A university robotics group studies how very small machines run, steer and search in numbers. It needs an insect-sized running robot: legged, quick for its size, with its own cell and a Bluetooth link to the group's computers. One operator steers each robot left and right. The robots run indoors, on dry, flat floors at about 25 °C, between obstacles that set their size. They will carry small test loads, and they will slip off low ledges.

The group looks after its own fleet under a microscope, with tweezers and a soldering iron. It must be able to change the cell and the electronics without breaking up the body. Its programming probe and its charger exist already.

The maker is a small laser-cutting and fine-assembly shop. Its laser holds ±0.1 mm, and it stocks metal sheet and common plastic film, but no carbon laminate and no polyimide.

| Need | Target or limit |
|---|---|
| Yearly volume | 30 robots |
| Length, width, height, standing, legs anywhere in their swing | 25, 28 and 20 mm at most |
| Mass, ready to run | 2.5 g at most |
| Supply | one 3.7 V lithium cell, charged at 4.2 V |
| Running time | 3 minutes (0.05 h) |
| Load carried on top while running | 0.051 N (5.2 g) |
| Forward speed without that load | 150 mm/s on laboratory floors, soft or hard |
| Level fall without damage | 20 mm |
| Programming probe | five contacts in a row, 1.27 mm pitch |
| Cost of materials and making | 400 euros a robot at most, with no money for moulds or dies |

The designer's answer:

The mass limit comes first, because everything has to be lifted by the legs. A cell that gives three minutes weighs about 0.8 g, and the electronics about 0.5 g. That leaves about a gram for drives, legs and body. I carry 1.76 g as the design mass. That is 17 mN of weight, or 68 mN with the load on top.

**Where the push comes from**

To steer, I use two drives, one for each side. Two rotary motors of 4 mm diameter would weigh about a gram together and still need cranks and bearings. Piezo benders are light, but they want a hundred volts or more from a 3.7 V cell, and the converter costs mass and money. A magnet that shakes in a coil runs at about a volt. Two coils at 90 mg and two magnets at 46 mg make 0.27 g, so I take those.

Each coil is 4.1 mm across and 2.4 mm long, with a 2.7 mm bore. The magnet is 2 mm across and 2 mm long, and its centre lies 1.5 mm from the coil's. I expect 26 mN at 0.15 A. The magnet rides on a leaf spring of 0.1 mm spring steel, 1.5 mm high, with a root 2.7 mm high. By beam theory that spring gives about 170 N/m at the magnet, so a steady 26 mN moves it 0.15 mm at most. I want 0.4 mm each way, so the drive has to work near resonance.

I put the first mode at about 215 Hz, still to be measured, and drive at about 180 Hz. The gain there is 1/(1 − (180/215)²) = 3.3, and stiffness rather than damping sets the swing. The price is tuning. Spring stiffness goes with the cube of thickness, so sheet that is 5% off moves the mode by up to 8%. Each side is therefore swept upward from 120 Hz until its leg makes ±16°, and keeps that value.

**Hinges that the landings don't drive**

If the magnets moved up and down, every landing would push back through the hinges into the springs. I let them move sideways, with all hinge axes upright. The leg then swings fore and aft, and the floor's upward push lies in the plane of the hinge film.

Pins are out. At ±16° the end of a 1.7 mm lever moves 0.47 mm each way, and 0.1 mm of play in each of three joints would eat a large part of it. So the joints are bare film between stiff faces. The spring's tip pushes a short coupler, the coupler pushes the 1.7 mm lever, and the foot stands 4.8 mm outboard of the hip. Foot travel is (4.8/1.7) × (6.8/5.6), or about 3.4 times the magnet's; 6.8 and 5.6 mm are the distances of coupler and magnet from the point about which the bending spring seems to turn. The foot pushes with 26/3.4, about 7.5 mN. The two feet give 15 mN. If sliding feet drag at 0.2 of the weight, the bare robot needs 3.5 mN, but the loaded one 14 mN. That leaves almost nothing, and I report it below.

The film is 0.05 mm PET, which the shop has. It springs back from about 1.2% strain. The hip bends over 1.6 mm, so 22° (0.384 rad) strains it by 0.05 × 0.384/(2 × 1.6) = 0.6%. A 0.5 mm hip would see 1.9% and take a set. The coupler's hinges are 1.15 and 1.1 mm long; the worse one turns 21° and reaches 0.8%. The hip film is 3.05 mm high, so that the leg doesn't twist on it.

Two stops protect the film. A fork on the bottom plate catches a lug under each thigh at ±22°. Against a knock from below, a heel on the leg reaches back over the hip to a stop, with a 0.02 mm gap set by a feeler. The stop's edge is straight, and the gap stays at 0.01 mm or more through the swing.

**Cutting to 0.1 mm what must fit closer**

Thirty robots a year and a budget without moulds or dies point to flat pieces, laser-cut from stock sheet and glued. Special laminates would have to be bought in. The frame is 0.15 mm 7075 aluminium, black anodised, with tabs in 0.32 mm slots. That play takes up the laser's scatter, the coating and a glue line, so the plates don't locate themselves; a square jig holds them until the glue sets.

Where fit matters, I ream. The magnet's hole through spring and linkage, and a gauge-pin hole in each coil plate, are 2.05 mm. A 2 mm pin through spring and coil plate lines up coil and spring while the spring's root is glued. Magnet and bore have 0.35 mm between them all round at rest. A 0.95 mm feeler sets the gap from spring pad to coil; with the magnet at its inner stop about 0.3 mm is left.

Each linkage is one PET film between two layers of 0.1 mm 7075 faces, 0.27 mm thick with its glue. It is pressed flat, reamed, cut free and folded three times. Separate links would need as many joints to align under the microscope.

The rear legs only slide. They are spring steel, fixed on the tails of the leaf springs, with round feet whose soles carry PTFE. The body stands nose-up by 8.9°. Four baffles of 0.3 mm magnetic stainless steel screen the two magnets from each other.

**Electronics, wires and the order of building**

The cell lies on the top plate on foam tape that can be peeled. The board hangs below on a PET carrier that is open to the rear, so both come off without opening the frame. The bridges want more than 1.8 V and the coils only 1.2 V. The bridges get 1.9 V, and a 3.9 Ω resistor in series gives 1.9/(3.9 + 8.5) = 0.15 A even if the controller hangs. Four enamelled coil leads run back through the cross plates and loop down to the board's tail. The cell's two insulated leads join them there. All are tacked to the rear plate, so that the shaking doesn't reach the solder.

A shorted cell can burn someone. A cap folded from 0.1 mm PET therefore covers both tabs and their solder, and a smaller one covers the cell's two joints on the board, with a flat patch under their holes. Each of the cell's leads leaves a cap by a notch. Peelable silicone holds caps and patch, and closes the notches and the slot that the larger cap leaves below the tabs' rolls.

Coils and baffles go on their plates first, then between bulkhead and front plate. The springs go through root plate and rear plate. Both groups stand in the bottom plate, and the top plate closes the frame. Linkages and magnets come in from the sides, then the hip stops. The electronics come up from below, and the side plates catch their carrier. Rear legs, feet and cell follow, the cell with its tabs already capped. The cell's leads are soldered last, and the small cap and the patch then cover their joints.

**Against the brief**

- Volume, 30 a year: not shown. Every piece made in the shop is cut flat, without a mould or die, but the hours of assembly under the microscope have to be worked out.
- Size: met, against 25, 28 and 20 mm. It is 20.8 mm long with a foot on its forward stop, 24.3 mm wide, and 17.2 mm high over the cap on the cell's tabs.
- Mass: met, against 2.5 g. The design mass is 1.76 g; the PET caps (0.01 g), chips, leads and glue may bring it to about 2.0 g, which the first robot will show.
- Supply: met, one 3.7 V cell with pads for the 4.2 V charger.
- Running time: to be tested. 20 mAh at 0.22 A is 5.5 minutes on paper, which leaves room for a tired cell.
- Load of 0.051 N: missed on a hard floor, where I expect hardly any progress. On a damped one I expect a slow run, to be tested. Standing, the legs bear the load: the whole 68 mN is far below the 0.36 N at which one leg's film strains too much. Landings under load have to be worked out. The body has no mount for it, so it has to be taped to the cell. The drives need larger magnets and coils, and a larger frame, since coil and baffles already fill 4.7 of the 4.9 mm between the decks; about 0.5 g is free for all this, but springs and running time must then be worked out again.
- Speed of 150 mm/s: missed on a hard, springy floor, where I expect about 50 mm/s. On a damped one I expect over 200 mm/s, to be tested. The front feet need soles of damping rubber, tried out on the hard floor; their mass will lower the first mode.
- Fall of 20 mm: missed on paper, to be tested. It brings 17.3 mN × 20 mm = 0.35 mJ, or 86 µJ a leg if all four share it; I estimate that the hip creases at about 120 µJ. The film passes 1.2% strain at about 0.36 N on a leg, shortly before the heel lands, so this fall, and even a hard landing in running, can leave a slight set. A 50 mm fall will damage it. If the stronger drives bring the robot to 2.5 g, even 20 mm means 24.5 mN × 20 mm = 0.49 mJ, or 123 µJ a leg, and the hip may crease. Heel and stop must sit higher above the hip, and the rubber soles must soften the landing, so that the film stays below 1.2% to the end of the fall and not only until the heel lands; both have to be worked out for the final mass and tried in falls.
- Programming: met, five holes at 1.27 mm, reached from below through the carrier.
- Steering left and right over Bluetooth: to be tested. The board carries the radio module and each side has its own drive, but how tightly the robot turns, and how far the radio reaches beside coils and metal frame, must be measured.
- Cost: not costed. Stock sheet, one laser, low-voltage coils and the absence of moulds and dies serve it. Before release, bought parts, sheet and the shop's hours must be added up against the 400 euros.

Some weak spots remain. The film's fatigue life is unproved, at 32,000 strokes per three-minute run. Linkages must be cycled until they fail, and the group must be asked how many runs it needs from them. I don't count on running backward. The coils may reach about 70 °C on the spot, not far from where PET softens and N52 magnets weaken. Film and magnets must be measured there, and if they get too hot, the controller must limit the current. Legs and hinges don't bear a finger's force, so the robot is lifted by its side plates, with plastic tweezers that can't short the cell. Metal ones or a metal load could, if the tabs had only their lacquer and it were scratched. Metal tweezers could also do it at the cell's two joints on the board's tail, 1.7 mm apart, so PET caps cover both places. While a cell is changed, its joints lie open, and only plastic tweezers may come near them. The loose ends of its leads are live too, so they are unsoldered and soldered one at a time, and each stays taped while it is loose.

Not yet in the model that follows:

- Stronger drives in their larger frame, damped front feet and the higher heel. They hold up release until load, speed and fall meet the brief.

design.py (build123d, millimetres) builds the pieces and their assembly, and ends with product, the parts list, where each made piece names the folder of its shop programs. Its other words: bodies: what moves as one, the first standing still; joins: how the copies of a body hold; joints: a tree, each at 0 in the pose drawn; stops: copies that meet at the end of a range; loops: pins that close a linkage; cables: drawn only; order: each copy with the way it comes from, and how far; show: about six seconds of the product at work; carries: the load of its use; yearly: how many are made in a year; spec: the ratings, loads, sizes and flows of such a product; drives: what moves each axis. Part 1 of 2:

FILE: design.py
"""Insect-sized running robot: two moving-magnet drives swing the front legs through flexure four-bars."""

import math

from build123d import *

# Sizes are in the body's frame: x forward from the rear plate, y to the left, z up from the beams' centre line.

# Sheets
SHEET = 0.15
FACE = 0.1
FILM = 0.05
BOND = 0.01  # epoxy between core and face
LINK = FILM + 2 * (BOND + FACE)
CARRIER = 0.1
CORNER_R = 0.1

# Tabs and slots
COAT = 0.02  # what anodising takes out of a joint, on tab and slot together
PLAY = 0.15  # for the laser's 0.1, a sheet that is 8% thick and a glue line; a square jig holds the plates while the glue sets
SLOT = SHEET + COAT + PLAY
NOTCH_PLAY = 0.2
TAB_PROUD, TAB_POINT, TAB_TIP = 0.05, 0.35, 0.2  # the lead-in of a pointed tab
TAB_TAPER = 0.1  # and of a flush one, on each edge
CROSS_TAB, CROSS_TAB_Y = 0.7, 3.9
SIDE_TAB, SIDE_TAB_X = 1.0, (0.9, 4.3)

# Frame
BODY_REAR, BODY_LENGTH = -0.3, 15.0
HALF_WIDTH, HALF_HEIGHT = 5.1, 2.45  # inside the plates
REAR_X, ROOT_X = 0.0, 2.5
BULKHEAD_X, BULKHEAD_WIDTH, BULKHEAD_TAB_Y = 8.5, 6.4, 2.2
WIRE_WAY_Y, WIRE_WAY_Z, WIRE_WAY = 1.9, 0.9, 1.1  # holes for the coil leads
CROSS_WINDOW = (6.8, 3.4, 1.65)  # width, height, corner radius
TOP_WINDOW_X, TOP_WINDOW = 1.55, (1.4, 6.2, 0.5)
BOTTOM_WINDOW_X, BOTTOM_WINDOW = (5.9, 11.5), (4.0, 6.4, 0.8)  # the front one vents the coils and frees the antenna
SIDE_LENGTH, SIDE_TOP, SIDE_BOTTOM = 5.5, 3.1, -4.9
SIDE_WINDOW = (1.8, 3.9, 0.6)
HANGER_LENGTH, HANGER_TOP = 1.7, -2.05
CARRIER_Z, CARRIER_REAR, CARRIER_FRONT = -4.6, 0.2, 14.5
CARRIER_WINDOW = (12.8, 8.2, 0.5)  # length from the rear, width, corner radius

BEAM, BEAM_Y, BEAM_WIDTH = 0.1, 4.3, 1.5
BEAM_SLOT = BEAM + PLAY
ROOT_SEAT, ROOT_STOP = 2.1, 2.7  # height between rear plate and root plate, and of the heavy root that stops against the latter
ROOT_LENGTH = 2.1  # of that root, which sets the first mode
ROOT_FILLET = 0.4  # epoxy on both faces of both plates, which carries the beam's moment at about 1 MPa
TAIL_X, TAIL_WIDTH, TAIL_SLOT = -0.7, 0.8, 0.16  # the rear leg's slot is one cut wide, and nothing grows in it
PAD_LENGTH, PAD_HEIGHT = 2.6, 3.2

# Drive
MAGNET_X = 10.9
MAGNET_D, MAGNET_LENGTH, MAGNET_EDGE = 2.0, 2.0, 0.15
MAGNET_SEAT = MAGNET_D + 0.05  # reamed, with the glue line
CAP, CAP_LENGTH = 0.1, 1.5  # the magnet's depth stop, which goes in clear of the input link and its fillet
COIL_Y, COIL_BORE, COIL_D, COIL_LENGTH = 0.9, 2.7, 4.1, 2.4  # 196 turns in 8 layers of 0.075 wire, 0.095 over its bond coat
COIL_TAB = 1.0
BAFFLE, BAFFLE_LENGTH, BAFFLE_WIDTH, BAFFLE_TAB = 0.3, 3.0, 1.8, 1.2
COIL_OHMS = 8.5  # with its bridge and leads
COIL_FORCE = 0.026  # newtons at 0.15 A
# The drive lies below the first mode, 215 Hz, so that stiffness and not damping sets the swing, on the floor and in the air.
# Each side is swept up from 120 Hz until its leg makes the running swing, and keeps that value: the sheets' scatter moves the frequency, not the swing.
DRIVE_HZ = 180

# Linkage: one laminated strip, folded three times
HIP_X, LEVER = 13.8, 1.7
LEVER_Y = 8.4
STRIP = 1.5  # height of the lever
# Bare film from y to y. PET springs back from 1.2%; these lengths strain it 0.6% in running and 0.9% on the stops
INPUT_GAP, OUTPUT_GAP, HIP_GAP = (5.05, 6.2), (6.65, 7.75), (6.05, 7.65)
INPUT_HINGE_Y, OUTPUT_HINGE_Y, HIP_Y = (sum(gap) / 2 for gap in (INPUT_GAP, OUTPUT_GAP, HIP_GAP))
COUPLER_TOP, LAND_Y = 2.1, 8.15  # tall flexures, and a hip that reaches down to the thigh, so that the leg doesn't twist on PET
ANCHOR_TAB, ANCHOR_TAB_Z = 1.0, -1.4
ANCHOR_PIN, ANCHOR_PIN_AT = 1.05, (2.5, -0.6)  # with the magnet's seat, it holds the three layers in line in the press
FOLD_FILLET = 0.3  # the glue that sets each fold square
FOLD_R = 0.075  # to the middle of the film
BUTT = LINK / 2  # from a fold to the face that butts against its neighbour
SEAT_HEIGHT = 2.7  # the end of the strip that lies on the beam's pad
RETURN_X = HIP_X - LEVER
SEAT_Y = BEAM_Y + BEAM / 2 + LINK / 2
FRONT_X = HIP_X + LINK / 2

# Stops: a fork on the bottom plate catches a lug under each thigh while the PET flexures are still elastic
SWING, RUNNING_SWING = 22, 16  # degrees of the leg each way; the foot sweeps 3.6 and 2.7
LUG_REACH, LUG_WIDTH, LUG_BOTTOM = 2.4, 0.6, -2.85
FORK_NECK, PRONG, PRONG_LENGTH = 1.0, 0.5, 1.8
# In a fall the faces of a short polyimide hinge butt. Over the long PET hip, a heel on the leg butts on a stop instead
HEEL_BOTTOM, HEEL_TOP = 0.95, 1.4
HEEL_GAP = 0.02  # set by a feeler as the stop is glued; the stop's edge is straight, so the heel clears it all through the swing
STOP_Y, STOP_HEAD, STOP_HEAD_Y, STOP_SHANK_Y = 5.85, 1.5, 5.25, 3.2  # its edge and that edge's length, and where head and shank begin
SHELF_Y, SHELF_TOP = 5.5, 1.1  # of the anchor, on which the stop lies

THIGH_TOP, THIGH_BOTTOM = -1.15, -2.3
SHIN_Y, SHIN_WIDTH, FRONT_SOLE = 11.2, 0.95, -8.7
HEAD_WIDTH, HEAD_TOP, HEAD_BOTTOM = 1.9, 1.45, -2.2
SHOULDER_Z, REAR_LEG_WIDTH = -1.45, 0.5
FOOT_Y, FOOT_D, REAR_SOLE = 7.7, 1.1, -6.35
ANKLE, TOE_WIDTH = 0.3, 0.3
FOOT_FILLET = 0.65
BEAD_D, BEAD_HEIGHT = 1.4, 0.5
REAR_LEG_X = TAIL_X - SHEET / 2

# Control board
BRIDGE_VOLTS, BALLAST_OHMS = 1.9, 3.9
BOARD = 0.4
BOARD_REAR, BOARD_LENGTH, BOARD_WIDTH = -4.4, 18.7, 9.6
NOTCH_LENGTH, NOTCH_WIDTH, NOTCH_R = 1.9, 6.6, 0.5  # clear of the antenna
BOARD_TOP = CARRIER_Z + CARRIER + BOARD
HEADER_X, HEADER_PITCH, HEADER_PINS, HEADER_HOLE = 4.6, 1.27, 5, 0.65  # programming row
COIL_PADS = [(-3.1, y) for y in (-3.7, -2.2, -0.4, 1.1)]
CELL_PADS, CELL_PAD_HOLE = [(-3.4, 3.6), (-1.7, 3.6)], 0.5
JOINT_CAP_X, JOINT_CAP_Y, JOINT_CAP = -2.55, 3.6, (3.1, 1.4, 1.05)  # middle and outside of the cap over the cell's two joints
CHARGE_PADS = [(5.55, y) for y in (-3.5, 3.5)]  # underneath
SOLDER_D, SOLDER_HEIGHT = 1.0, 0.85
MODULE_X, MODULE_LENGTH, MODULE_WIDTH, MODULE_BOARD = 9.9, 8.0, 8.0, 0.6
MODULE_PINS, MODULE_PITCH, CASTELLATION = 7, 0.85, 0.5
MODULE_PIN_X = [6.7 + k * MODULE_PITCH for k in range(MODULE_PINS)]
MODULE_PARTS = [  # x, y, length, width, height of radio chip, two crystals and antenna
    (-1.0, 0.7, 4.0, 4.0, 0.6),
    (-0.4, -2.6, 2.0, 1.6, 0.5),
    (2.3, -2.8, 2.0, 1.2, 0.6),
    (3.1, 2.2, 1.2, 2.0, 0.6),
]

# Cell
CELL_X, CELL_LENGTH, CELL_END_R = 6.7, 8.5, 0.35
CELL_SECTION = [(2.9, 0.0, 2.0), (4.3, 0.8, 0.4), (4.3, 3.5, 0.4), (2.5, 4.9, 2.6)]  # y, z, radius of each corner; the tight ones are the folded side seam's edges
CELL_HALF, CELL_HEIGHT = CELL_SECTION[1][0], CELL_SECTION[3][1]
WRAP, WRAP_EDGE_Y = 0.05, 2.3
WRAP_TOP = CELL_HEIGHT + WRAP
SEAL, SEAL_FOOT, SEAL_TOP, SEAL_HALF = 0.25, 1.9, 4.25, 2.8
CELL_TAB, CELL_TAB_WIDTH, CELL_TAB_Y, CELL_TAB_LENGTH, CELL_TAB_R = 0.1, 2.0, 1.7, 4.7, 0.55
SHIELD, SHIELD_SIZE = 0.2, (4.6, 5.6, 0.3)  # under the tabs
SHIELD_TOP = WRAP_TOP + SHIELD
TERMINAL_X = 10.4
TAB_CAP_REAR, TAB_CAP_TOP, TAB_CAP_FOOT = -0.9, 6.2, 4.0  # inside, from the cell's rear end and underside; clear of the tabs' rolls and solder; silicone closes the slot at its foot
CELL_PAD, CELL_PAD_SIZE = 0.2, (8.0, 7.0, 0.5)  # double-sided tape, which also keeps the pouch off the top plate
CELL_Z = HALF_HEIGHT + SHEET + CELL_PAD

# Leads
COIL_LEAD, CELL_LEAD = 0.1, 0.25  # enamelled wire; PTFE-insulated wire
LEAD_NOTCH = (0.5, 0.5, 0.8)  # where a cell lead leaves a cap; silicone closes it round the lead
COIL_LOOPS = [(-1.9, -3.0), (0.0, -2.2), (0.5, -0.8), (1.1, 1.4)]  # y in the rear window, y of the loop behind it
CELL_LEAD_Y = (1.6, 2.2)  # where the cell's leads cross the top plate

# The body rests nose-up on the rims of its rear feet and on its front legs.
RIM_X = REAR_LEG_X - FOOT_D / 2
TILT = math.atan2(REAR_SOLE - FRONT_SOLE, HIP_X - LINK / 2 - RIM_X)
BODY = Pos(0, 0, -RIM_X * math.sin(TILT) - REAR_SOLE * math.cos(TILT)) * Rot(0, -math.degrees(TILT), 0)

RIGHT, LEFT = SIDES = (-1, 1)
BOTH = (-1, 1)
FROM_CORNER = (Align.MIN, Align.CENTER)
STANDING = (Align.CENTER, Align.CENTER, Align.MIN)


class Tab(BaseSketchObject):
    """A tab along +Y that passes through one sheet and ends in a point, or tapers and ends flush."""

    def __init__(self, width, rotation=0, pointed=True):
        tip = [(width / 2, SHEET + TAB_PROUD), (TAB_TIP / 2, SHEET + TAB_PROUD + TAB_POINT)]
        half = [(width / 2, 0), *(tip if pointed else [(width / 2 - TAB_TAPER, SHEET)])]
        outline = Wire.make_polygon(half + [(-x, y) for x, y in reversed(half)])
        super().__init__(Face(outline), rotation)


class Slot(SlotOverall):
    """The slot for a tab of that width; its round ends clear the tab's root."""

    def __init__(self, width, rotation=0, opening=SLOT):
        super().__init__(width + opening, opening, rotation=rotation, mode=Mode.SUBTRACT)


def side_tabs(stations):
    for side in SIDES:
        with Locations([(x, side * HALF_WIDTH) for x in stations]):
            Tab(SIDE_TAB, rotation=90 - 90 * side)


def cross_tabs(y, pointed=True):
    """Tabs into both decks; those under the cell and over the radio module end flush."""
    for way in BOTH:
        with Locations([(side * y, way * HALF_HEIGHT) for side in SIDES]):
            Tab(CROSS_TAB, rotation=90 - 90 * way, pointed=pointed)


def deck_outline():
    """What top plate and bottom plate share: the outline and the slots for the four cross plates."""
    with Locations((BODY_REAR, 0)):
        Rectangle(BODY_LENGTH, 2 * HALF_WIDTH, align=FROM_CORNER)
    rows = [(REAR_X, CROSS_TAB_Y), (ROOT_X, CROSS_TAB_Y), (BULKHEAD_X, BULKHEAD_TAB_Y), (FRONT_X, CROSS_TAB_Y)]
    with Locations([(x + SHEET / 2, side * y) for x, y in rows for side in SIDES]):
        Slot(CROSS_TAB, rotation=90)


def make_top_plate():
    with BuildPart() as plate:
        with BuildSketch():
            deck_outline()
            side_tabs(SIDE_TAB_X)
            with Locations((TOP_WINDOW_X, 0)):
                RectangleRounded(*TOP_WINDOW, mode=Mode.SUBTRACT)
        extrude(amount=SHEET)
    return plate.part


def swung(across, out):
    """Where a point of the left thigh, given from the hip, lies at the forward end of its swing."""
    point = Vector(across, out).rotate(Axis.Z, -SWING)
    return point.X, point.Y


def stop_fork():
    """Drawn about the hip: a neck from the deck's edge, and two prongs whose inner edges meet the lug flat."""
    tip = LUG_REACH + CORNER_R
    half = [
        (FORK_NECK / 2, HALF_WIDTH - HIP_Y), (FORK_NECK / 2, -FORK_NECK / 2),
        swung(BUTT + PRONG, tip), swung(BUTT, tip), swung(BUTT, tip - PRONG_LENGTH),
    ]
    with BuildSketch(mode=Mode.PRIVATE) as fork:
        Polygon(half + [(-x, y) for x, y in reversed(half)], align=None)
        fillet(fork.vertices().sort_by_distance((0, 0, 0))[:2], 2 * CORNER_R)
    return fork.sketch


def make_bottom_plate():
    fork = stop_fork()
    with BuildPart() as plate:
        with BuildSketch():
            deck_outline()
            side_tabs(SIDE_TAB_X)
            for side in SIDES:
                with Locations((HIP_X, side * HIP_Y)):
                    add(fork, rotation=90 - 90 * side)
            with Locations([(x, 0) for x in BOTTOM_WINDOW_X]):
                RectangleRounded(*BOTTOM_WINDOW, mode=Mode.SUBTRACT)
        extrude(amount=SHEET)
    return plate.part


def windowed_cross_plate(beam_height):
    with BuildPart() as plate:
        with BuildSketch():
            Rectangle(2 * HALF_WIDTH, 2 * HALF_HEIGHT)
            cross_tabs(CROSS_TAB_Y)
            RectangleRounded(*CROSS_WINDOW, mode=Mode.SUBTRACT)
            with GridLocations(2 * BEAM_Y, 0, 2, 1):
                Slot(beam_height, rotation=90, opening=BEAM_SLOT)
        extrude(amount=SHEET)
    return plate.part


def make_rear_plate():
    return windowed_cross_plate(BEAM_WIDTH)


def make_root_plate():
    return windowed_cross_plate(ROOT_SEAT)


def make_bulkhead():
    with BuildPart() as plate:
        with BuildSketch():
            Rectangle(BULKHEAD_WIDTH, 2 * HALF_HEIGHT)
            cross_tabs(BULKHEAD_TAB_Y, pointed=False)
            with GridLocations(2 * COIL_Y - SHEET, 0, 2, 1):
                Slot(COIL_TAB, rotation=90)
            with Locations([(side * WIRE_WAY_Y, WIRE_WAY_Z) for side in SIDES]):
                Circle(WIRE_WAY / 2, mode=Mode.SUBTRACT)
        extrude(amount=SHEET)
    return plate.part


def make_front_plate():
    with BuildPart() as plate:
        with BuildSketch():
            Rectangle(2 * HALF_WIDTH, 2 * HALF_HEIGHT)
            cross_tabs(CROSS_TAB_Y, pointed=False)
            with GridLocations(2 * COIL_Y - SHEET, 0, 2, 1):
                Slot(COIL_TAB, rotation=90)
        extrude(amount=SHEET)
    return plate.part


def make_coil_plate():
    """Stands between bulkhead and front plate. Its hole takes the gauge pin that centres coil and beam; its notches locate baffles and anchor."""
    rear = BULKHEAD_X + SHEET
    notch = HALF_HEIGHT - COIL_D / 2
    with BuildPart() as plate:
        with BuildSketch():
            with Locations((rear, 0)):
                Rectangle(FRONT_X - rear, 2 * HALF_HEIGHT, align=FROM_CORNER)
                Tab(COIL_TAB, rotation=90)
            with Locations((FRONT_X, 0)):
                Tab(COIL_TAB, rotation=-90)
            with Locations([(MAGNET_X, way * HALF_HEIGHT) for way in BOTH]):
                RectangleRounded(BAFFLE_TAB + NOTCH_PLAY, 2 * notch, CORNER_R, mode=Mode.SUBTRACT)
            with Locations((FRONT_X, ANCHOR_TAB_Z)):
                RectangleRounded(2 * (LINK + CORNER_R), ANCHOR_TAB + NOTCH_PLAY, CORNER_R, mode=Mode.SUBTRACT)
            with Locations((MAGNET_X, 0)):
                Circle(MAGNET_SEAT / 2, mode=Mode.SUBTRACT)
        extrude(amount=SHEET)
    return plate.part


def make_side_plate():
    deck = HALF_HEIGHT + SHEET / 2
    with BuildPart() as plate:
        with BuildSketch():
            with Locations((BODY_REAR, SIDE_BOTTOM)):
                Rectangle(SIDE_LENGTH, SIDE_TOP - SIDE_BOTTOM, align=Align.MIN)
            with Locations((ROOT_X + SHEET / 2, 0)):
                RectangleRounded(*SIDE_WINDOW, mode=Mode.SUBTRACT)
            with Locations([(x, z) for x in SIDE_TAB_X for z in (deck, -deck, CARRIER_Z + SLOT / 2)]):
                Slot(SIDE_TAB)
        extrude(amount=SHEET)
    return plate.part


def make_hanger():
    """Hangs the front of the board carrier from the bottom plate; its notch goes up round the fork's neck."""
    floor = -HALF_HEIGHT - SHEET
    with BuildPart() as plate:
        with BuildSketch():
            with Locations((0, SIDE_BOTTOM)):
                Rectangle(HANGER_LENGTH, HANGER_TOP - SIDE_BOTTOM, align=(Align.CENTER, Align.MIN))
            with Locations((0, CARRIER_Z + SLOT / 2)):
                Slot(SIDE_TAB)
            with Locations((0, HANGER_TOP)):
                RectangleRounded(FORK_NECK + NOTCH_PLAY, 2 * (HANGER_TOP - floor), CORNER_R, mode=Mode.SUBTRACT)
        extrude(amount=SHEET)
    return plate.part


def make_board_carrier():
    """Two rails, open to the rear, so that the board slides in and out of the finished frame."""
    length, width, radius = CARRIER_WINDOW
    with BuildPart() as carrier:
        with BuildSketch():
            with Locations((CARRIER_REAR, 0)):
                Rectangle(CARRIER_FRONT - CARRIER_REAR, 2 * HALF_WIDTH, align=FROM_CORNER)
            side_tabs((*SIDE_TAB_X, HIP_X))
            with Locations((CARRIER_REAR, 0)):
                RectangleRounded(2 * length, width, radius, mode=Mode.SUBTRACT)
        extrude(amount=CARRIER)
    return carrier.part


def make_cantilever():
    """The spring of one drive: tail for the rear leg, shoulders for rear plate and root plate, free beam and magnet pad."""
    stop_x, pad_x = ROOT_X + SHEET, MAGNET_X - PAD_LENGTH / 2
    with BuildPart() as beam:
        with BuildSketch() as outline:
            with Locations((TAIL_X, 0)):
                Rectangle(MAGNET_X - TAIL_X, BEAM_WIDTH, align=FROM_CORNER)
                Tab(TAIL_WIDTH, rotation=90)
            with Locations((stop_x, 0)):
                Rectangle(ROOT_LENGTH, ROOT_STOP, align=FROM_CORNER)
                Rectangle(ROOT_X - REAR_X, ROOT_SEAT, align=(Align.MAX, Align.CENTER))
            with Locations((MAGNET_X, 0)):
                RectangleRounded(PAD_LENGTH, PAD_HEIGHT, 3 * CORNER_R)
                Circle(MAGNET_SEAT / 2, mode=Mode.SUBTRACT)
            necks = outline.vertices().filter_by_position(Axis.X, stop_x + ROOT_LENGTH / 2, pad_x + CORNER_R)
            fillet(necks.filter_by(lambda v: math.isclose(abs(v.Y), BEAM_WIDTH / 2)), 3 * CORNER_R)
        extrude(amount=BEAM)
    return beam.part


def beam_fillet(height):
    """Epoxy on one side of a beam: it fills the slot and rises in a fillet on each face of the plate."""
    wall = (BEAM_SLOT - BEAM) / 2
    half = [(SHEET / 2, wall), (SHEET / 2, ROOT_FILLET), (SHEET / 2 + ROOT_FILLET, 0)]
    with BuildPart() as glue:
        with BuildSketch():
            Polygon([(-x, y) for x, y in half] + half[::-1], align=None)
        extrude(amount=height / 2, both=True)
    return glue.part


def make_root_fillet():
    return beam_fillet(ROOT_SEAT)


def make_tail_fillet():
    return beam_fillet(BEAM_WIDTH)


def make_baffle():
    """Magnetic steel above and below each coil, which screens the two magnets from each other."""
    with BuildPart() as baffle:
        with BuildSketch():
            Rectangle(BAFFLE_LENGTH, BAFFLE_WIDTH, align=(Align.CENTER, Align.MIN))
            Tab(BAFFLE_TAB, rotation=180, pointed=False)
        extrude(amount=BAFFLE)
    return baffle.part


def make_coil():
    with BuildPart() as coil:
        Cylinder(COIL_D / 2, COIL_LENGTH, align=STANDING)
        Hole(COIL_BORE / 2)
    return coil.part


def make_magnet():
    with BuildPart() as magnet:
        Cylinder(MAGNET_D / 2, MAGNET_LENGTH, align=STANDING)
        chamfer(magnet.edges().filter_by(GeomType.CIRCLE), MAGNET_EDGE)
    return magnet.part


def make_magnet_cap():
    """Lies on the magnet's outer pole and on the linkage's seat, which sets the magnet's depth and holds it square."""
    with BuildPart() as cap:
        with BuildSketch():
            RectangleRounded(CAP_LENGTH, SEAT_HEIGHT, 3 * CORNER_R)
        extrude(amount=CAP)
    return cap.part


# The linkage's links are drawn with X outward from the body's middle, or forward on lever and seat, and Y up.
def band(start, end, top=STRIP / 2, bottom=-STRIP / 2):
    with BuildSketch(mode=Mode.PRIVATE) as strip:
        with Locations((start, bottom)):
            Rectangle(end - start, top - bottom, align=Align.MIN)
    return strip.sketch


def anchor_outline(end):
    """Lies on the front plate and stops against the coil plate with its tab in the notch; its shelf carries the hip stop."""
    with BuildSketch(mode=Mode.PRIVATE) as anchor:
        add(band(COIL_Y, end, bottom=THIGH_BOTTOM))
        add(band(COIL_Y, SHELF_Y, SHELF_TOP))
        with Locations((COIL_Y, ANCHOR_TAB_Z)):
            Tab(ANCHOR_TAB, rotation=90)
        with Locations(ANCHOR_PIN_AT):
            Circle(ANCHOR_PIN / 2, mode=Mode.SUBTRACT)
    return anchor.sketch


def leg_outline():
    """The leg link with its heel, step, thigh, stop lug and shin."""
    heel, start, fold, outer = STOP_Y + HEEL_GAP, HIP_GAP[1], LEVER_Y - FOLD_R, SHIN_Y + SHIN_WIDTH
    lug_out = HIP_Y + LUG_REACH
    lug_in = lug_out - LUG_WIDTH
    inside_corners = [(lug_in, THIGH_BOTTOM), (lug_out, THIGH_BOTTOM), (SHIN_Y, THIGH_BOTTOM), (fold, THIGH_TOP), (start, HEEL_BOTTOM)]
    with BuildSketch(mode=Mode.PRIVATE) as leg:
        Polygon(
            (heel, HEEL_TOP), (heel, HEEL_BOTTOM), (start, HEEL_BOTTOM), (start, THIGH_BOTTOM),
            (lug_in, THIGH_BOTTOM), (lug_in, LUG_BOTTOM), (lug_out, LUG_BOTTOM), (lug_out, THIGH_BOTTOM), (SHIN_Y, THIGH_BOTTOM),
            (SHIN_Y, FRONT_SOLE), (outer, FRONT_SOLE), (outer, THIGH_TOP), (fold, THIGH_TOP), (fold, STRIP / 2), (LAND_Y, HEEL_TOP),
            align=None,
        )
        fillet([leg.vertices().sort_by_distance((*corner, 0))[0] for corner in inside_corners], CORNER_R)
    return leg.sketch


def return_outline(start):
    """Widens from the lever's height to the coupler's."""
    fold = LEVER_Y - FOLD_R
    with BuildSketch(mode=Mode.PRIVATE) as link:
        Polygon((start, -STRIP / 2), (fold, -STRIP / 2), (fold, STRIP / 2), (LAND_Y, COUPLER_TOP), (start, COUPLER_TOP), align=None)
    return link.sketch


def seat_outline():
    """The end of the linkage, which the magnet locates on the beam's pad."""
    rear, fold, half = MAGNET_X - PAD_LENGTH / 2, RETURN_X - FOLD_R, SEAT_HEIGHT / 2
    with BuildSketch(mode=Mode.PRIVATE) as seat:
        Polygon((rear, -half), (fold, -half), (fold, COUPLER_TOP), (MAGNET_X, COUPLER_TOP), (rear, half), align=None)
        with Locations((MAGNET_X, 0)):
            Circle(MAGNET_SEAT / 2, mode=Mode.SUBTRACT)
    return seat.sketch


def link_face(outline):
    with BuildPart() as face:
        extrude(outline, amount=FACE)
    return face.part


def make_anchor_face():
    return link_face(anchor_outline(HIP_GAP[0]))


def make_leg_face():
    return link_face(leg_outline())


def make_lever_face():
    return link_face(band(RETURN_X + BUTT, HIP_X - BUTT))


def make_return_face():
    return link_face(return_outline(OUTPUT_GAP[1]))


def make_coupler_face():
    return link_face(band(INPUT_GAP[1], OUTPUT_GAP[0], COUPLER_TOP))


def make_input_face():
    return link_face(band(SEAT_Y + BUTT, INPUT_GAP[0], COUPLER_TOP))


def make_seat_face():
    return link_face(seat_outline())


def folded_strip(*corners):
    with BuildSketch(mode=Mode.PRIVATE) as strip:
        with BuildLine():
            FilletPolyline(*corners, radius=FOLD_R)
        trace(line_width=FILM)
    return strip.sketch


def make_left_hip_film():
    """Core of the whole linkage, from anchor to seat; it bends in the gaps at the hip and at both ends of the coupler."""
    leg_y = HIP_GAP[1]
    round_lever = folded_strip((HIP_X, leg_y), (HIP_X, LEVER_Y), (RETURN_X, LEVER_Y), (RETURN_X, leg_y))
    onto_seat = folded_strip((RETURN_X, INPUT_HINGE_Y), (RETURN_X, SEAT_Y), (RETURN_X - 2 * FOLD_R, SEAT_Y))
    flats = [
        Plane.YZ.offset(HIP_X) * anchor_outline(leg_y),
        Plane.YZ.offset(HIP_X) * leg_outline(),
        Plane.YZ.offset(RETURN_X) * return_outline(INPUT_HINGE_Y),
        Plane.XZ.offset(-SEAT_Y) * seat_outline(),
    ]
    with BuildPart() as film:
        extrude(round_lever, amount=STRIP / 2, both=True)
        extrude(Pos(0, 0, -STRIP / 2) * onto_seat, amount=STRIP / 2 + COUPLER_TOP, dir=(0, 0, 1))
        for flat in flats:
            extrude(flat, amount=FILM / 2, both=True)
    return film.part


def make_right_hip_film():
    with BuildPart() as film:
        mirror(make_left_hip_film(), about=Plane.XZ)
    return film.part


def make_hip_stop():
    """Drawn about the plane of the hip: the shank lies on the anchor's shelf and against the front plate, the head faces the heel."""
    with BuildPart() as stop:
        with BuildSketch():
            with Locations((0, STOP_HEAD_Y)):
                Rectangle(STOP_HEAD, STOP_Y - STOP_HEAD_Y, align=(Align.CENTER, Align.MIN))
            with Locations((-STOP_HEAD / 2, STOP_SHANK_Y)):
                Rectangle(STOP_HEAD / 2 + LINK / 2, STOP_HEAD_Y - STOP_SHANK_Y, align=Align.MIN)
        extrude(amount=SHEET)
    return stop.part


def make_fold_fillet():
    with BuildPart() as glue:
        with BuildSketch():
            Polygon((0, 0), (FOLD_FILLET, 0), (0, FOLD_FILLET), align=None)
        extrude(amount=STRIP / 2, both=True)
    return glue.part


def make_rear_leg():
    """A head that sits on the beam's tail, a splayed shank and a toe for the foot."""
    inner, outer = BEAM_Y - HEAD_WIDTH / 2, BEAM_Y + HEAD_WIDTH / 2
    ankle, toe = REAR_SOLE + SHEET + ANKLE, TOE_WIDTH / 2
    shoulder = outer + REAR_LEG_WIDTH / 2
    with BuildPart() as leg:
        with BuildSketch():
            Polygon(
                (inner, HEAD_TOP), (inner, HEAD_BOTTOM), (outer + CORNER_R, HEAD_BOTTOM),
                (FOOT_Y - toe, ankle), (FOOT_Y - toe, REAR_SOLE), (FOOT_Y + toe, REAR_SOLE), (FOOT_Y + toe, ankle + ANKLE),
                (shoulder, SHOULDER_Z), (outer, SHOULDER_Z), (outer, HEAD_TOP),
                align=None,
            )
            with Locations((BEAM_Y, 0)):
                Slot(TAIL_WIDTH, rotation=90, opening=TAIL_SLOT)
        extrude(amount=SHEET)
    return leg.part


def make_rear_foot():
    with BuildPart() as foot:
        with BuildSketch():
            Circle(FOOT_D / 2)
            Slot(TOE_WIDTH, rotation=90)
        extrude(amount=SHEET)
    return foot.part


def make_foot_fillet():
    """The cone of glue that holds a foot on its toe."""
    with BuildPart() as glue:
        Cone(FOOT_D / 2 - CORNER_R, TOE_WIDTH * 0.75, FOOT_FILLET, align=STANDING)
        leg = Plane.YZ.location * Pos(-FOOT_Y, -REAR_SOLE - SHEET, -SHEET / 2) * make_rear_leg()
        add(leg, mode=Mode.SUBTRACT)
    return glue.part


def make_leg_bead():
    """The drop of glue over a beam's tail, which holds the rear leg."""
    with BuildPart() as glue:
        with BuildSketch(Plane.XZ):
            with BuildLine():
                Polyline((0, BEAD_HEIGHT), (0, 0), (BEAD_D / 2, 0))
                TangentArc((0, BEAD_HEIGHT), (BEAD_D / 2, 0), tangent=(1, 0))
            make_face()
        revolve(axis=Axis.Z)
        with BuildSketch(Plane.YZ), Locations((0, -SHEET)):
            Tab(TAIL_WIDTH)
        extrude(amount=BEAM / 2, both=True, mode=Mode.SUBTRACT)
    return glue.part


def make_control_board():
    front = BOARD_REAR + BOARD_LENGTH
    with BuildPart() as board:
        with BuildSketch():
            with Locations((BOARD_REAR, 0)):
                Rectangle(BOARD_LENGTH, BOARD_WIDTH, align=FROM_CORNER)
            with Locations((front, BOARD_WIDTH / 2)):
                RectangleRounded(2 * NOTCH_LENGTH, 2 * NOTCH_WIDTH, NOTCH_R, mode=Mode.SUBTRACT)
            with Locations((HEADER_X, 0)), GridLocations(0, HEADER_PITCH, 1, HEADER_PINS):
                Circle(HEADER_HOLE / 2, mode=Mode.SUBTRACT)
            with Locations(CELL_PADS):
                Circle(CELL_PAD_HOLE / 2, mode=Mode.SUBTRACT)
        extrude(amount=BOARD)
    return board.part


def make_radio_module():
    with BuildPart() as module:
        with BuildSketch():
            Rectangle(MODULE_LENGTH, MODULE_WIDTH)
            with Locations([(x - MODULE_X, side * MODULE_WIDTH / 2) for x in MODULE_PIN_X for side in SIDES]):
                Circle(CASTELLATION / 2, mode=Mode.SUBTRACT)
        extrude(amount=MODULE_BOARD)
        for x, y, *size in MODULE_PARTS:
            with Locations((x, y, MODULE_BOARD)):
                Box(*size, align=STANDING)
    return module.part


def make_module_joint():
    """Solder in one castellation."""
    with BuildPart() as joint:
        Cylinder(CASTELLATION / 2, MODULE_BOARD, align=STANDING)
        fillet(joint.edges().sort_by(Axis.Z)[-1], CASTELLATION * 0.4)
    return joint.part


def make_lead_joint():
    """The peak of solder in which a lead ends."""
    with BuildPart() as joint:
        with BuildSketch(Plane.XZ):
            with BuildLine():
                Polyline((CELL_LEAD / 2, SOLDER_HEIGHT), (0, SOLDER_HEIGHT), (0, 0), (SOLDER_D / 2, 0))
                ThreePointArc((SOLDER_D / 2, 0), (0.4 * SOLDER_D, SOLDER_HEIGHT / 2), (CELL_LEAD / 2, SOLDER_HEIGHT))
            make_face()
        revolve(axis=Axis.Z)
    return joint.part


def cell_section(grow=0.0):
    corners = CELL_SECTION + [(-y, z, r) for y, z, r in reversed(CELL_SECTION)]
    with BuildSketch(mode=Mode.PRIVATE) as section:
        Polygon([(y, z) for y, z, _ in corners], align=None)
        for y, z, r in corners:
            fillet(section.vertices().sort_by_distance((y, z, 0))[0], r)
        if grow:
            offset(amount=grow)
    return section.sketch


def make_cell():
    """The foil pouch, with its sealed edge folded up against the rear end."""
    with BuildPart() as cell:
        extrude(Plane.YZ * cell_section(), amount=CELL_LENGTH)
        fillet(cell.faces().filter_by(Axis.X).edges(), CELL_END_R)
        with BuildSketch(Plane.YZ):
            half = [(SEAL_HALF / 3, SEAL_FOOT / 2), (CELL_HALF - CELL_END_R - SEAL, SEAL_FOOT), (SEAL_HALF, SEAL_TOP)]
            Polygon(half + [(-y, z) for y, z in reversed(half)], align=None)
        extrude(amount=-SEAL)
        chamfer(cell.faces().sort_by(Axis.X)[0].edges(), SEAL * 0.8)
    return cell.part


def make_cell_wrap():
    """The tape over the top and both folded side seams."""
    with BuildPart() as wrap:
        with BuildSketch(Plane.YZ):
            add(cell_section(WRAP))
            add(cell_section(), mode=Mode.SUBTRACT)
            Rectangle(2 * WRAP_EDGE_Y, CELL_HEIGHT, mode=Mode.SUBTRACT)
        extrude(amount=CELL_LENGTH / 2 - CELL_END_R, both=True)
    return wrap.part


def make_cell_tab():
    """A tab that leaves the seal, rolls over and lies forward on the shield."""
    with BuildPart() as tab:
        with BuildSketch(Plane.XZ):
            with Locations((-SEAL, SHIELD_TOP + CELL_TAB - CELL_TAB_R)):
                Circle(CELL_TAB_R)
                Circle(CELL_TAB_R - CELL_TAB, mode=Mode.SUBTRACT)
                Rectangle(CELL_TAB_R, 2 * CELL_TAB_R, align=FROM_CORNER, mode=Mode.SUBTRACT)
            with Locations((-SEAL, SHIELD_TOP)):
                Rectangle(CELL_TAB_LENGTH, CELL_TAB, align=Align.MIN)
        extrude(amount=CELL_TAB_WIDTH / 2, both=True)
    return tab.part


def make_tab_shield():
    """Keeps the tabs and their solder off the pouch and its tape."""
    with BuildPart() as shield:
        with BuildSketch():
            RectangleRounded(*SHIELD_SIZE, align=FROM_CORNER)
        extrude(amount=SHIELD)
    return shield.part


def make_tab_cap():
    """Folded from the carrier's film over both tabs and their solder: it grips the shield's edges and hangs down behind the tabs' rolls."""
    length, width, _ = SHIELD_SIZE
    with BuildPart() as cap:
        for wall, mode in ((CARRIER, Mode.ADD), (0, Mode.SUBTRACT)):
            rear, front, top = TAB_CAP_REAR - wall, length + wall, TAB_CAP_TOP + wall
            with BuildSketch(Plane.XZ):
                Polygon(
                    (rear, TAB_CAP_FOOT), (-SEAL, TAB_CAP_FOOT), (-SEAL, WRAP_TOP), (front, WRAP_TOP), (front, top), (rear, top),
                    align=None,
                )
            extrude(amount=width / 2 + wall, both=True, mode=mode)
        with Locations([(length, -CELL_TAB_Y, WRAP_TOP), (TERMINAL_X - CELL_X, width / 2, WRAP_TOP)]):
            Box(*LEAD_NOTCH, align=STANDING, mode=Mode.SUBTRACT)
    return cap.part


def make_joint_cap():
    """Folded from the same film over the cell's two joints on the board."""
    length, width, height = JOINT_CAP
    with BuildPart() as cap:
        Box(length, width, height, align=STANDING)
        Box(length - 2 * CARRIER, width - 2 * CARRIER, height - CARRIER, align=STANDING, mode=Mode.SUBTRACT)
        with Locations([(x - JOINT_CAP_X, -width / 2, 0) for x, _ in CELL_PADS]):
            Box(*LEAD_NOTCH, align=STANDING, mode=Mode.SUBTRACT)
    return cap.part


def make_joint_patch():
    """Covers the holes of those joints from below."""
    length, width, _ = JOINT_CAP
    with BuildPart() as patch:
        with BuildSketch():
            RectangleRounded(length, width, CORNER_R)
        extrude(amount=CARRIER)
    return patch.part


def make_cell_pad():
    with BuildPart() as pad:
        with BuildSketch():
            RectangleRounded(*CELL_PAD_SIZE, align=FROM_CORNER)
        extrude(amount=CELL_PAD)
    return pad.part


# Places in the body's frame
def at(x=0.0, y=0.0, z=0.0):
    return BODY * Pos(x, y, z)


def across(x, thickness=SHEET, side=LEFT):
    """A sheet that stands across the body with its middle at x, its own X pointing to that side."""
    return BODY * Plane((x - side * thickness / 2, 0, 0), x_dir=(0, side, 0), z_dir=(side, 0, 0)).location


def along(y, thickness=SHEET):
    """A sheet that stands along the body with its middle at y."""
    return BODY * Plane.XZ.offset(-y - thickness / 2).location


def on_drive_axis(y, way):
    return BODY * Plane((MAGNET_X, y, 0), x_dir=(1, 0, 0), z_dir=(0, way, 0)).location


FACE_OFFSET = FILM / 2 + BOND + FACE / 2


def faces_across(x):
    """Right rear, right front, left rear, left front."""
    return [across(x + layer * FACE_OFFSET, FACE, side) for side in SIDES for layer in BOTH]


def faces_along(y):
    """Right inboard, right outboard, left inboard, left outboard."""
    return [along(side * (y + layer * FACE_OFFSET), FACE) for side in SIDES for layer in BOTH]


def flipped(side):
    """A piece drawn for the left side, turned over for the right."""
    return BODY * Rot(90 - 90 * side, 0, 0)


def turned(side):
    return Rot(0, 0, 90 - 90 * side)


def in_folds(side):
    """The inside of the folds from leg to lever, from lever to return link and from input link to seat."""
    folds = [(HIP_X - BUTT, LEVER_Y - BUTT, 180), (RETURN_X + BUTT, LEVER_Y - BUTT, 270), (RETURN_X - BUTT, SEAT_Y + BUTT, 90)]
    return [flipped(side) * Pos(x, y) * Rot(0, 0, angle) for x, y, angle in folds]


def beside_beams(plate_x):
    """Where the beams pass through that plate: right inboard, right outboard, left inboard, left outboard."""
    return [at(plate_x + SHEET / 2, side * (BEAM_Y + way * BEAM / 2)) * turned(side * way) for side in SIDES for way in BOTH]

CELL_MIDDLE = CELL_X + CELL_LENGTH / 2
TERMINALS = [(TERMINAL_X, side * CELL_TAB_Y, CELL_Z + SHIELD_TOP + CELL_TAB) for side in SIDES]
LEAD_ENDS = [(x, y, BOARD_TOP) for x, y in COIL_PADS + CELL_PADS] + TERMINALS

if __name__ == "__main__":
    coil_plate, side_plate, hanger = make_coil_plate(), make_side_plate(), make_hanger()
    cantilever, coil, magnet, baffle = make_cantilever(), make_coil(), make_magnet(), make_baffle()
    anchor_face, leg_face, lever_face = make_anchor_face(), make_leg_face(), make_lever_face()
    return_face, coupler_face = make_return_face(), make_coupler_face()
    input_face, seat_face, magnet_cap = make_input_face(), make_seat_face(), make_magnet_cap()
    rear_leg, rear_foot, foot_fillet = make_rear_leg(), make_rear_foot(), make_foot_fillet()
    fold_fillet, module_joint, lead_joint = make_fold_fillet(), make_module_joint(), make_lead_joint()
    leg_bead, cell_tab, hip_stop = make_leg_bead(), make_cell_tab(), make_hip_stop()
    root_fillet, tail_fillet = make_root_fillet(), make_tail_fillet()
    assembly = Compound(children=[
        at(z=HALF_HEIGHT) * make_top_plate(),  # Top plate-1
        at(z=-HALF_HEIGHT - SHEET) * make_bottom_plate(),  # Bottom plate-1
        across(REAR_X + SHEET / 2) * make_rear_plate(),  # Rear plate-1
        across(ROOT_X + SHEET / 2) * make_root_plate(),  # Root plate-1
        across(BULKHEAD_X + SHEET / 2) * make_bulkhead(),  # Bulkhead-1
        across(FRONT_X + SHEET / 2) * make_front_plate(),  # Front plate-1
        *[along(s * (COIL_Y - SHEET / 2)) * coil_plate for s in SIDES],  # Coil plate
        *[along(s * (HALF_WIDTH + SHEET / 2)) * side_plate for s in SIDES],  # Side plate
        *[along(s * (HALF_WIDTH + SHEET / 2)) * Pos(HIP_X, 0) * hanger for s in SIDES],  # Hanger
        *[on_drive_axis(s * COIL_Y, s) * coil for s in SIDES],  # Coil
        *[at(MAGNET_X, s * COIL_Y, z) * turned(s) * baffle for s in SIDES for z in (-COIL_D / 2 - BAFFLE, COIL_D / 2)],  # Baffle
        *[along(s * BEAM_Y, BEAM) * cantilever for s in SIDES],  # Cantilever
        *[place * root_fillet for place in beside_beams(ROOT_X)],  # Root fillet
        *[place * tail_fillet for place in beside_beams(REAR_X)],  # Tail fillet
        *[on_drive_axis(s * (SEAT_Y + LINK / 2), -s) * magnet for s in SIDES],  # Magnet
        *[on_drive_axis(s * (SEAT_Y + LINK / 2), s) * magnet_cap for s in SIDES],  # Magnet cap
        at() * make_right_hip_film(),  # Right hip film-1
        at() * make_left_hip_film(),  # Left hip film-1
        *[place * anchor_face for place in faces_across(HIP_X)],  # Anchor face
        *[place * leg_face for place in faces_across(HIP_X)],  # Leg face
        *[place * lever_face for place in faces_along(LEVER_Y)],  # Lever face
        *[place * return_face for place in faces_across(RETURN_X)],  # Return face
        *[place * coupler_face for place in faces_across(RETURN_X)],  # Coupler face
        *[place * input_face for place in faces_across(RETURN_X)],  # Input face
        *[place * seat_face for place in faces_along(SEAT_Y)],  # Seat face
        *[place * fold_fillet for s in SIDES for place in in_folds(s)],  # Fold fillet
        *[flipped(s) * Pos(HIP_X, 0, s * (SHELF_TOP + SHEET / 2) - SHEET / 2) * hip_stop for s in SIDES],  # Hip stop
        *[across(REAR_LEG_X, side=s) * rear_leg for s in SIDES],  # Rear leg
        *[at(REAR_LEG_X, s * FOOT_Y, REAR_SOLE) * rear_foot for s in SIDES],  # Rear foot
        *[at(REAR_LEG_X, s * FOOT_Y, REAR_SOLE + SHEET) * turned(s) * foot_fillet for s in SIDES],  # Foot fillet
        *[across(REAR_LEG_X - SHEET, side=RIGHT) * Pos(-s * BEAM_Y, 0) * leg_bead for s in SIDES],  # Leg bead
        at(z=CARRIER_Z) * make_board_carrier(),  # Board carrier-1
        at(z=BOARD_TOP - BOARD) * make_control_board(),  # Control board-1
        at(MODULE_X, 0, BOARD_TOP) * make_radio_module(),  # Radio module-1
        *[at(x, s * MODULE_WIDTH / 2, BOARD_TOP) * module_joint for s in SIDES for x in MODULE_PIN_X],  # Module joint
        at(CELL_X, 0, CELL_Z - CELL_PAD) * make_cell_pad(),  # Cell pad-1
        at(CELL_X, 0, CELL_Z) * make_cell(),  # Cell-1
        at(CELL_MIDDLE, 0, CELL_Z) * make_cell_wrap(),  # Cell wrap-1
        *[at(CELL_X, s * CELL_TAB_Y, CELL_Z) * cell_tab for s in SIDES],  # Cell tab
        at(CELL_X, 0, CELL_Z + WRAP_TOP) * make_tab_shield(),  # Tab shield-1
        at(CELL_X, 0, CELL_Z) * make_tab_cap(),  # Tab cap-1
        at(JOINT_CAP_X, JOINT_CAP_Y, BOARD_TOP) * make_joint_cap(),  # Joint cap-1
        at(JOINT_CAP_X, JOINT_CAP_Y, BOARD_TOP - BOARD - CARRIER) * make_joint_patch(),  # Joint patch-1
        *[at(*end) * lead_joint for end in LEAD_ENDS],  # Lead joint
    ])


def point(x, y, z):
    return list(at(x, y, z).position)


def heading(x, y, z):
    return list(at(x, y, z).position - BODY.position)


UP, DOWN, AHEAD, ASTERN = heading(0, 0, 1), heading(0, 0, -1), heading(1, 0, 0), heading(-1, 0, 0)
NAMES = {RIGHT: "right", LEFT: "left"}


def one(piece, side):
    return f"{piece}-{SIDES.index(side) + 1}"


def pair(piece, side):
    return [f"{piece}-{2 * SIDES.index(side) + k}" for k in (1, 2)]


def both(piece):
    return [one(piece, side) for side in SIDES]


def several(piece, first, last):
    return [f"{piece}-{k}" for k in range(first, last + 1)]


def fillets_of(side):
    return several("Fold fillet", 3 * SIDES.index(side) + 1, 3 * SIDES.index(side) + 3)


def film_of(side):
    return f"{NAMES[side].capitalize()} hip film-1"


def made(name, material="aluminium 7075-T6", finish="#26282b anodised", **more):
    return {name: {"folder": name.lower().replace(" ", "_"), "material": material, "finish": finish, **more}}


FACES = ["Anchor face", "Leg face", "Lever face", "Return face", "Coupler face", "Input face", "Seat face"]
CROSS_PLATES = ["Rear plate-1", "Root plate-1", "Bulkhead-1", "Front plate-1"]
DECKS = ["Top plate-1", "Bottom plate-1"]
CELL = "lithium polymer pouch cell 3.7 V 20 mAh 15 C"
MODULE_JOINTS = several("Module joint", 1, 2 * MODULE_PINS)

pieces = {}
for name in ["Top plate", "Bottom plate", "Rear plate", "Root plate", "Bulkhead", "Front plate", "Coil plate", "Side plate", "Hanger", "Hip stop", *FACES]:
    pieces |= made(name)
pieces |= made("Rear leg", "stainless spring steel 301", "blackened steel")
pieces |= made("Rear foot", "stainless spring steel 301", "#3a3a3c ptfe")
pieces |= made("Cantilever", "stainless spring steel 301", "blackened steel", flexible=True)
pieces |= made("Baffle", "stainless steel 430", "stainless steel")
pieces |= made("Magnet cap", "stainless steel 430", "blackened steel")
for name in ["Right hip film", "Left hip film"]:
    pieces |= made(name, "PET", "clear", flexible=True)
pieces |= made("Tab shield", "phenolic laminate", "#94887a plastic")
for name in ["Tab cap", "Joint cap", "Joint patch"]:
    pieces |= made(name, "PET", "clear")
pieces |= made("Board carrier", "PET", "#e8e4e0 plastic")
pieces |= made("Control board", "FR4", "#a3202c plastic")
pieces |= made("Cell pad", "foam", "#4a4238 plastic")
pieces |= {
    "Coil": {"bought": "self-bonded air-core voice coil 4.1 x 2.7 x 2.4, 196 turns, 8.1 ohm 1.2 V 0.15 A", "material": "copper", "finish": "#8c3c22 paint", "grams": 0.09},
    "Magnet": {"bought": "MAGNET 2x2", "finish": "#4c4f54 paint", "grams": 0.046},  # N52, epoxy-coated, like poles facing
    "Radio module": {"bought": "Bluetooth LE controller module 8 x 8, 3.3 V", "material": "FR4", "finish": "#18243c plastic", "grams": 0.16},
    # Pouch, wrap and tabs are one bought cell; its rating is what 0.32 cm3 of high-rate pouch holds
    "Cell": {"bought": CELL, "material": "aluminium foil", "finish": "#c9cad4 plastic", "grams": 0.77},
    "Cell wrap": {"bought": CELL, "material": "PET", "finish": "#e6dc28 plastic", "grams": 0.01},
    "Cell tab": {"bought": CELL, "material": "nickel", "finish": "nickel", "grams": 0.01},
    "Lead joint": {"bought": "solder SAC305", "material": "tin", "finish": "tin", "grams": 0.003},
    "Module joint": {"bought": "solder paste SAC305", "material": "tin", "finish": "tin", "grams": 0.001},
    "Foot fillet": {"bought": "epoxy resin, black", "material": "epoxy resin", "finish": "#3a3a3c plastic", "grams": 0.0003},
    "Leg bead": {"bought": "epoxy resin, black", "material": "epoxy resin", "finish": "#3a3a3c plastic", "grams": 0.0005},
    "Fold fillet": {"bought": "epoxy resin, thixotropic", "material": "epoxy resin", "finish": "#3a3a3c plastic", "grams": 0.0001},
    "Root fillet": {"bought": "epoxy resin, thixotropic", "material": "epoxy resin", "finish": "#3a3a3c plastic", "grams": 0.0004},
    "Tail fillet": {"bought": "epoxy resin, thixotropic", "material": "epoxy resin", "finish": "#3a3a3c plastic", "grams": 0.0003},
}

PIVOT_X = ROOT_X + (MAGNET_X - ROOT_X) / 3
BEAM_TORQUE = COIL_FORCE * (MAGNET_X - PIVOT_X) / 1000


def beam_angle(leg_angle):
    """Degrees that the beam stands outward when the leg stands that far forward."""
    pivot, hip = Vector(PIVOT_X, BEAM_Y), Vector(HIP_X, HIP_Y)
    arm = Vector(RETURN_X, INPUT_HINGE_Y) - pivot
    reach = hip + (Vector(RETURN_X, OUTPUT_HINGE_Y) - hip).rotate(Axis.Z, -leg_angle) - pivot
    spread = math.acos((arm.length**2 + reach.length**2 - (OUTPUT_HINGE_Y - INPUT_HINGE_Y) ** 2) / (2 * arm.length * reach.length))
    return round(math.degrees(math.atan2(reach.Y, reach.X) - spread - math.atan2(arm.Y, arm.X)), 2)


BEAM_RANGE = [beam_angle(way * SWING) for way in BOTH]

bodies, joints, loops, stops, drives, glued = {"frame": ["Bottom plate-1"]}, [], [], [], [], []
glued += [(deck, plate) for deck in DECKS for plate in CROSS_PLATES]
glued += [("Control board-1", "Board carrier-1"), ("Cell pad-1", "Top plate-1"), ("Cell-1", "Cell pad-1")]  # peelable, to change board and cell
glued += [("Cell wrap-1", "Cell-1")] + [("Tab shield-1", other) for other in ["Cell wrap-1", *both("Cell tab")]]
glued += [("Tab cap-1", "Tab shield-1"), ("Tab cap-1", "Cell wrap-1"), ("Joint cap-1", "Control board-1"), ("Joint patch-1", "Control board-1")]  # silicone, peelable
for s in SIDES:
    name, beam, magnet, cap = NAMES[s], one("Cantilever", s), one("Magnet", s), one("Magnet cap", s)
    film, fillets = film_of(s), fillets_of(s)
    anchor, leg, lever, back, coupler, push, seat = (pair(face, s) for face in FACES)
    bodies[f"{name} beam"] = [magnet, cap, *seat, *push, fillets[2]]
    bodies[f"{name} coupler"] = coupler
    bodies[f"{name} leg"] = [*leg, *lever, *back, film, *fillets[:2]]
    axis = heading(0, 0, s)
    joints += [
        {"name": f"{name} beam", "type": "hinge", "on": "frame", "moves": f"{name} beam", "at": point(PIVOT_X, s * BEAM_Y, 0), "axis": axis, "range": BEAM_RANGE, "flexes": beam},
        {"name": f"{name} input hinge", "type": "hinge", "on": f"{name} beam", "moves": f"{name} coupler", "at": point(RETURN_X, s * INPUT_HINGE_Y, 0), "axis": axis, "flexes": film},
        {"name": f"{name} hip", "type": "hinge", "on": "frame", "moves": f"{name} leg", "at": point(HIP_X, s * HIP_Y, 0), "axis": axis, "flexes": film},
    ]
    loops.append({"between": [f"{name} coupler", f"{name} leg"], "at": point(RETURN_X, s * OUTPUT_HINGE_Y, 0), "axis": axis, "flexes": film})
    stops += [{"joint": f"{name} beam", "at": end, "between": [face, "Bottom plate-1"]} for end, face in zip(BEAM_RANGE, leg)]
    drives.append({"joint": f"{name} beam", "by": [one("Coil", s), magnet], "rated": BEAM_TORQUE, "peak": BEAM_TORQUE, "speed": round(2 * math.pi * DRIVE_HZ * beam_angle(RUNNING_SWING))})
    glued += [(face, film) for piece in FACES for face in pair(piece, s)]
    glued += [anchor, coupler, push, seat]  # these pairs of faces hold each other only through the film between them
    folds = [(lever[0], leg[0]), (lever[0], back[1]), (push[0], seat[1])]
    glued += [(glue, face) for glue, fold in zip(fillets, folds) for face in fold]
    glued += [(anchor[1], "Front plate-1"), (anchor[0], one("Coil plate", s)), (seat[0], beam), (magnet, beam), (magnet, cap), (cap, seat[1])]
    glued += [(beam, "Root plate-1"), (beam, "Rear plate-1"), (one("Rear leg", s), beam)]
    for piece, plate in (("Root fillet", "Root plate-1"), ("Tail fillet", "Rear plate-1")):
        glued += [(glue, other) for glue in pair(piece, s) for other in (beam, plate)]
    glued += [(one("Hip stop", s), other) for other in [*anchor, "Front plate-1"]]
    glued += [(one("Foot fillet", s), one(piece, s)) for piece in ("Rear leg", "Rear foot")]
    glued += [(one("Leg bead", s), other) for other in (one("Rear leg", s), beam)]
    glued += [(one("Coil plate", s), other) for other in ["Bulkhead-1", "Front plate-1", one("Coil", s), *pair("Baffle", s)]]
    glued += [(one("Side plate", s), other) for other in [*DECKS, "Board carrier-1"]]
    glued += [(one("Hanger", s), other) for other in ["Bottom plate-1", "Board carrier-1"]]
soldered = [(joint, "Control board-1") for joint in ["Radio module-1", *MODULE_JOINTS, *several("Lead joint", 1, 6)]]
soldered += list(zip(several("Lead joint", 7, 8), both("Cell tab")))


def put(copies, way=None, travel=3):
    return {"put": copies} if way is None else {"put": copies, "from": way, "travel": travel}


def poured(copies):
    """Glue, which goes on liquid."""
    return {"put": copies, "in_place": "poured"}


def linkage_steps(side):
    """Two face panels, cut, deburred and anodised, are rolled with epoxy and pressed on two pins with the film between them.
    The magnet's seat is then reamed, their bridges are drilled away, and the linkage is folded."""
    # The layers are listed here as they lie once it is folded
    butting = ["Anchor face", "Lever face", "Input face"]
    sets = [[piece for piece in FACES if piece not in butting], butting]
    faces = [put([pair(piece, side)[layer] for piece in links], UP, 12) for links in sets for layer in (0, 1)]
    return [put([film_of(side)]), *faces, poured(fillets_of(side)[:2])]


def outside(side):
    return heading(0, side, 0)


order = [
    *[{"group": f"{NAMES[s]} linkage", "steps": linkage_steps(s)} for s in SIDES],
    # Each coil is glued on a stepped gauge pin, 2.7 in its bore and 2 in the coil plate.
    *[{"group": f"{NAMES[s]} stator", "steps": [put([one("Coil plate", s)]), put([one("Coil", s)], outside(s)), put(pair("Baffle", s), outside(s))]} for s in SIDES],
    *[{"group": f"{NAMES[s]} magnet", "steps": [put([one("Magnet cap", s)]), put([one("Magnet", s)], outside(-s))]} for s in SIDES],
    {"group": "nose", "steps": [put(["Front plate-1"]), *[put([f"@{NAMES[s]} stator"], ASTERN) for s in SIDES], put(["Bulkhead-1"], ASTERN)]},
    {"group": "springs", "steps": [put(["Root plate-1"]), put(both("Cantilever"), AHEAD, 5), put(["Rear plate-1"], ASTERN)]},
    {"group": "electronics", "steps": [
        put(["Control board-1"]),
        put(["Radio module-1"], UP),
        put(MODULE_JOINTS, UP),  # solder goes on molten
        put(["Board carrier-1"], DOWN),
        *[put([one("Hanger", s)], outside(s)) for s in SIDES],
    ]},
    # The leads are soldered while the tabs still stand clear of the pouch, gripped in a heat sink.
    # Once cold, the tabs are folded down on the shield, sealed with clear lacquer and capped.
    {"group": "cell", "steps": [put(["Cell-1", "Cell wrap-1", *both("Cell tab")]), put(several("Lead joint", 7, 8), UP), put(["Tab shield-1"], AHEAD, 10), put(["Tab cap-1"], UP)]},
    put(["Bottom plate-1"]),
    put(["@nose"], UP, 6),
    put(["@springs"], UP, 6),
    # The beams' roots are glued now, with a 2 mm gauge pin through both pads and coil plates and a 0.95 feeler between each pad and its coil.
    put(["Top plate-1"], UP),
    *[poured([pair(piece, s)[face] for piece in ("Root fillet", "Tail fillet") for s in SIDES]) for face in (0, 1)],
    *[put([f"@{NAMES[s]} {group}"], outside(s), 6) for s in SIDES for group in ("linkage", "magnet")],
    poured([fillets_of(s)[2] for s in SIDES]),
    # Each hip stop goes in over the heel, and is glued while a feeler lies between the two.
    *[{"put": [one("Hip stop", s)], "path": [heading(0, 0, 0.6), heading(0, 7 * s, 0)]} for s in SIDES],
    put(["@electronics"], DOWN, 8),
    *[put([one("Side plate", s)], outside(s)) for s in SIDES],
    put(both("Rear leg"), ASTERN, 6),
    put(both("Rear foot"), DOWN),
    poured(both("Foot fillet") + both("Leg bead")),
    put(["Cell pad-1"], UP),
    put(["@cell"], UP, 6),
    put(several("Lead joint", 1, 6), UP),  # molten, the cell's two last
    {"put": ["Joint cap-1"], "path": [heading(0, 0, 1.2), heading(-6, 0, 0)]},  # in from astern, then down over the joints
    put(["Joint patch-1"], DOWN),
]


def lead(d, finish, way):
    """A wire through those points of the body's frame."""
    spots = [Vector(point(*spot)) for spot in way]
    runs = [(b - a).normalized() for a, b in zip(spots, spots[1:])]
    tangents = [(a + b).normalized() for a, b in zip(runs[:1] + runs, runs + runs[-1:])]
    return {"d": d, "finish": finish, "through": [["frame", list(spot), list(tangent)] for spot, tangent in zip(spots, tangents)]}


def in_solder(x, y, z):
    return x, y, z + 0.7 * SOLDER_HEIGHT


def coil_lead(k):
    """From the winding through bulkhead, root plate and rear plate, in a loop down to its pad."""
    y, (high, bulge) = SIDES[k // 2] * WIRE_WAY_Y + BOTH[k % 2] * WIRE_WAY / 5, COIL_LOOPS[k]
    x, pad_y = COIL_PADS[k]
    winding = MAGNET_X - math.sqrt(COIL_D**2 / 4 - WIRE_WAY_Z**2)
    inside = [(winding, y, WIRE_WAY_Z), (BULKHEAD_X - 1, y, WIRE_WAY_Z), (ROOT_X, (y + high) / 2, 1.0), (REAR_X + 0.3, high, 1.2)]
    return lead(COIL_LEAD, ENAMEL, [*inside, (-0.7, bulge, -0.2), (x + 0.6, pad_y, -2.5), in_solder(*LEAD_ENDS[k])])
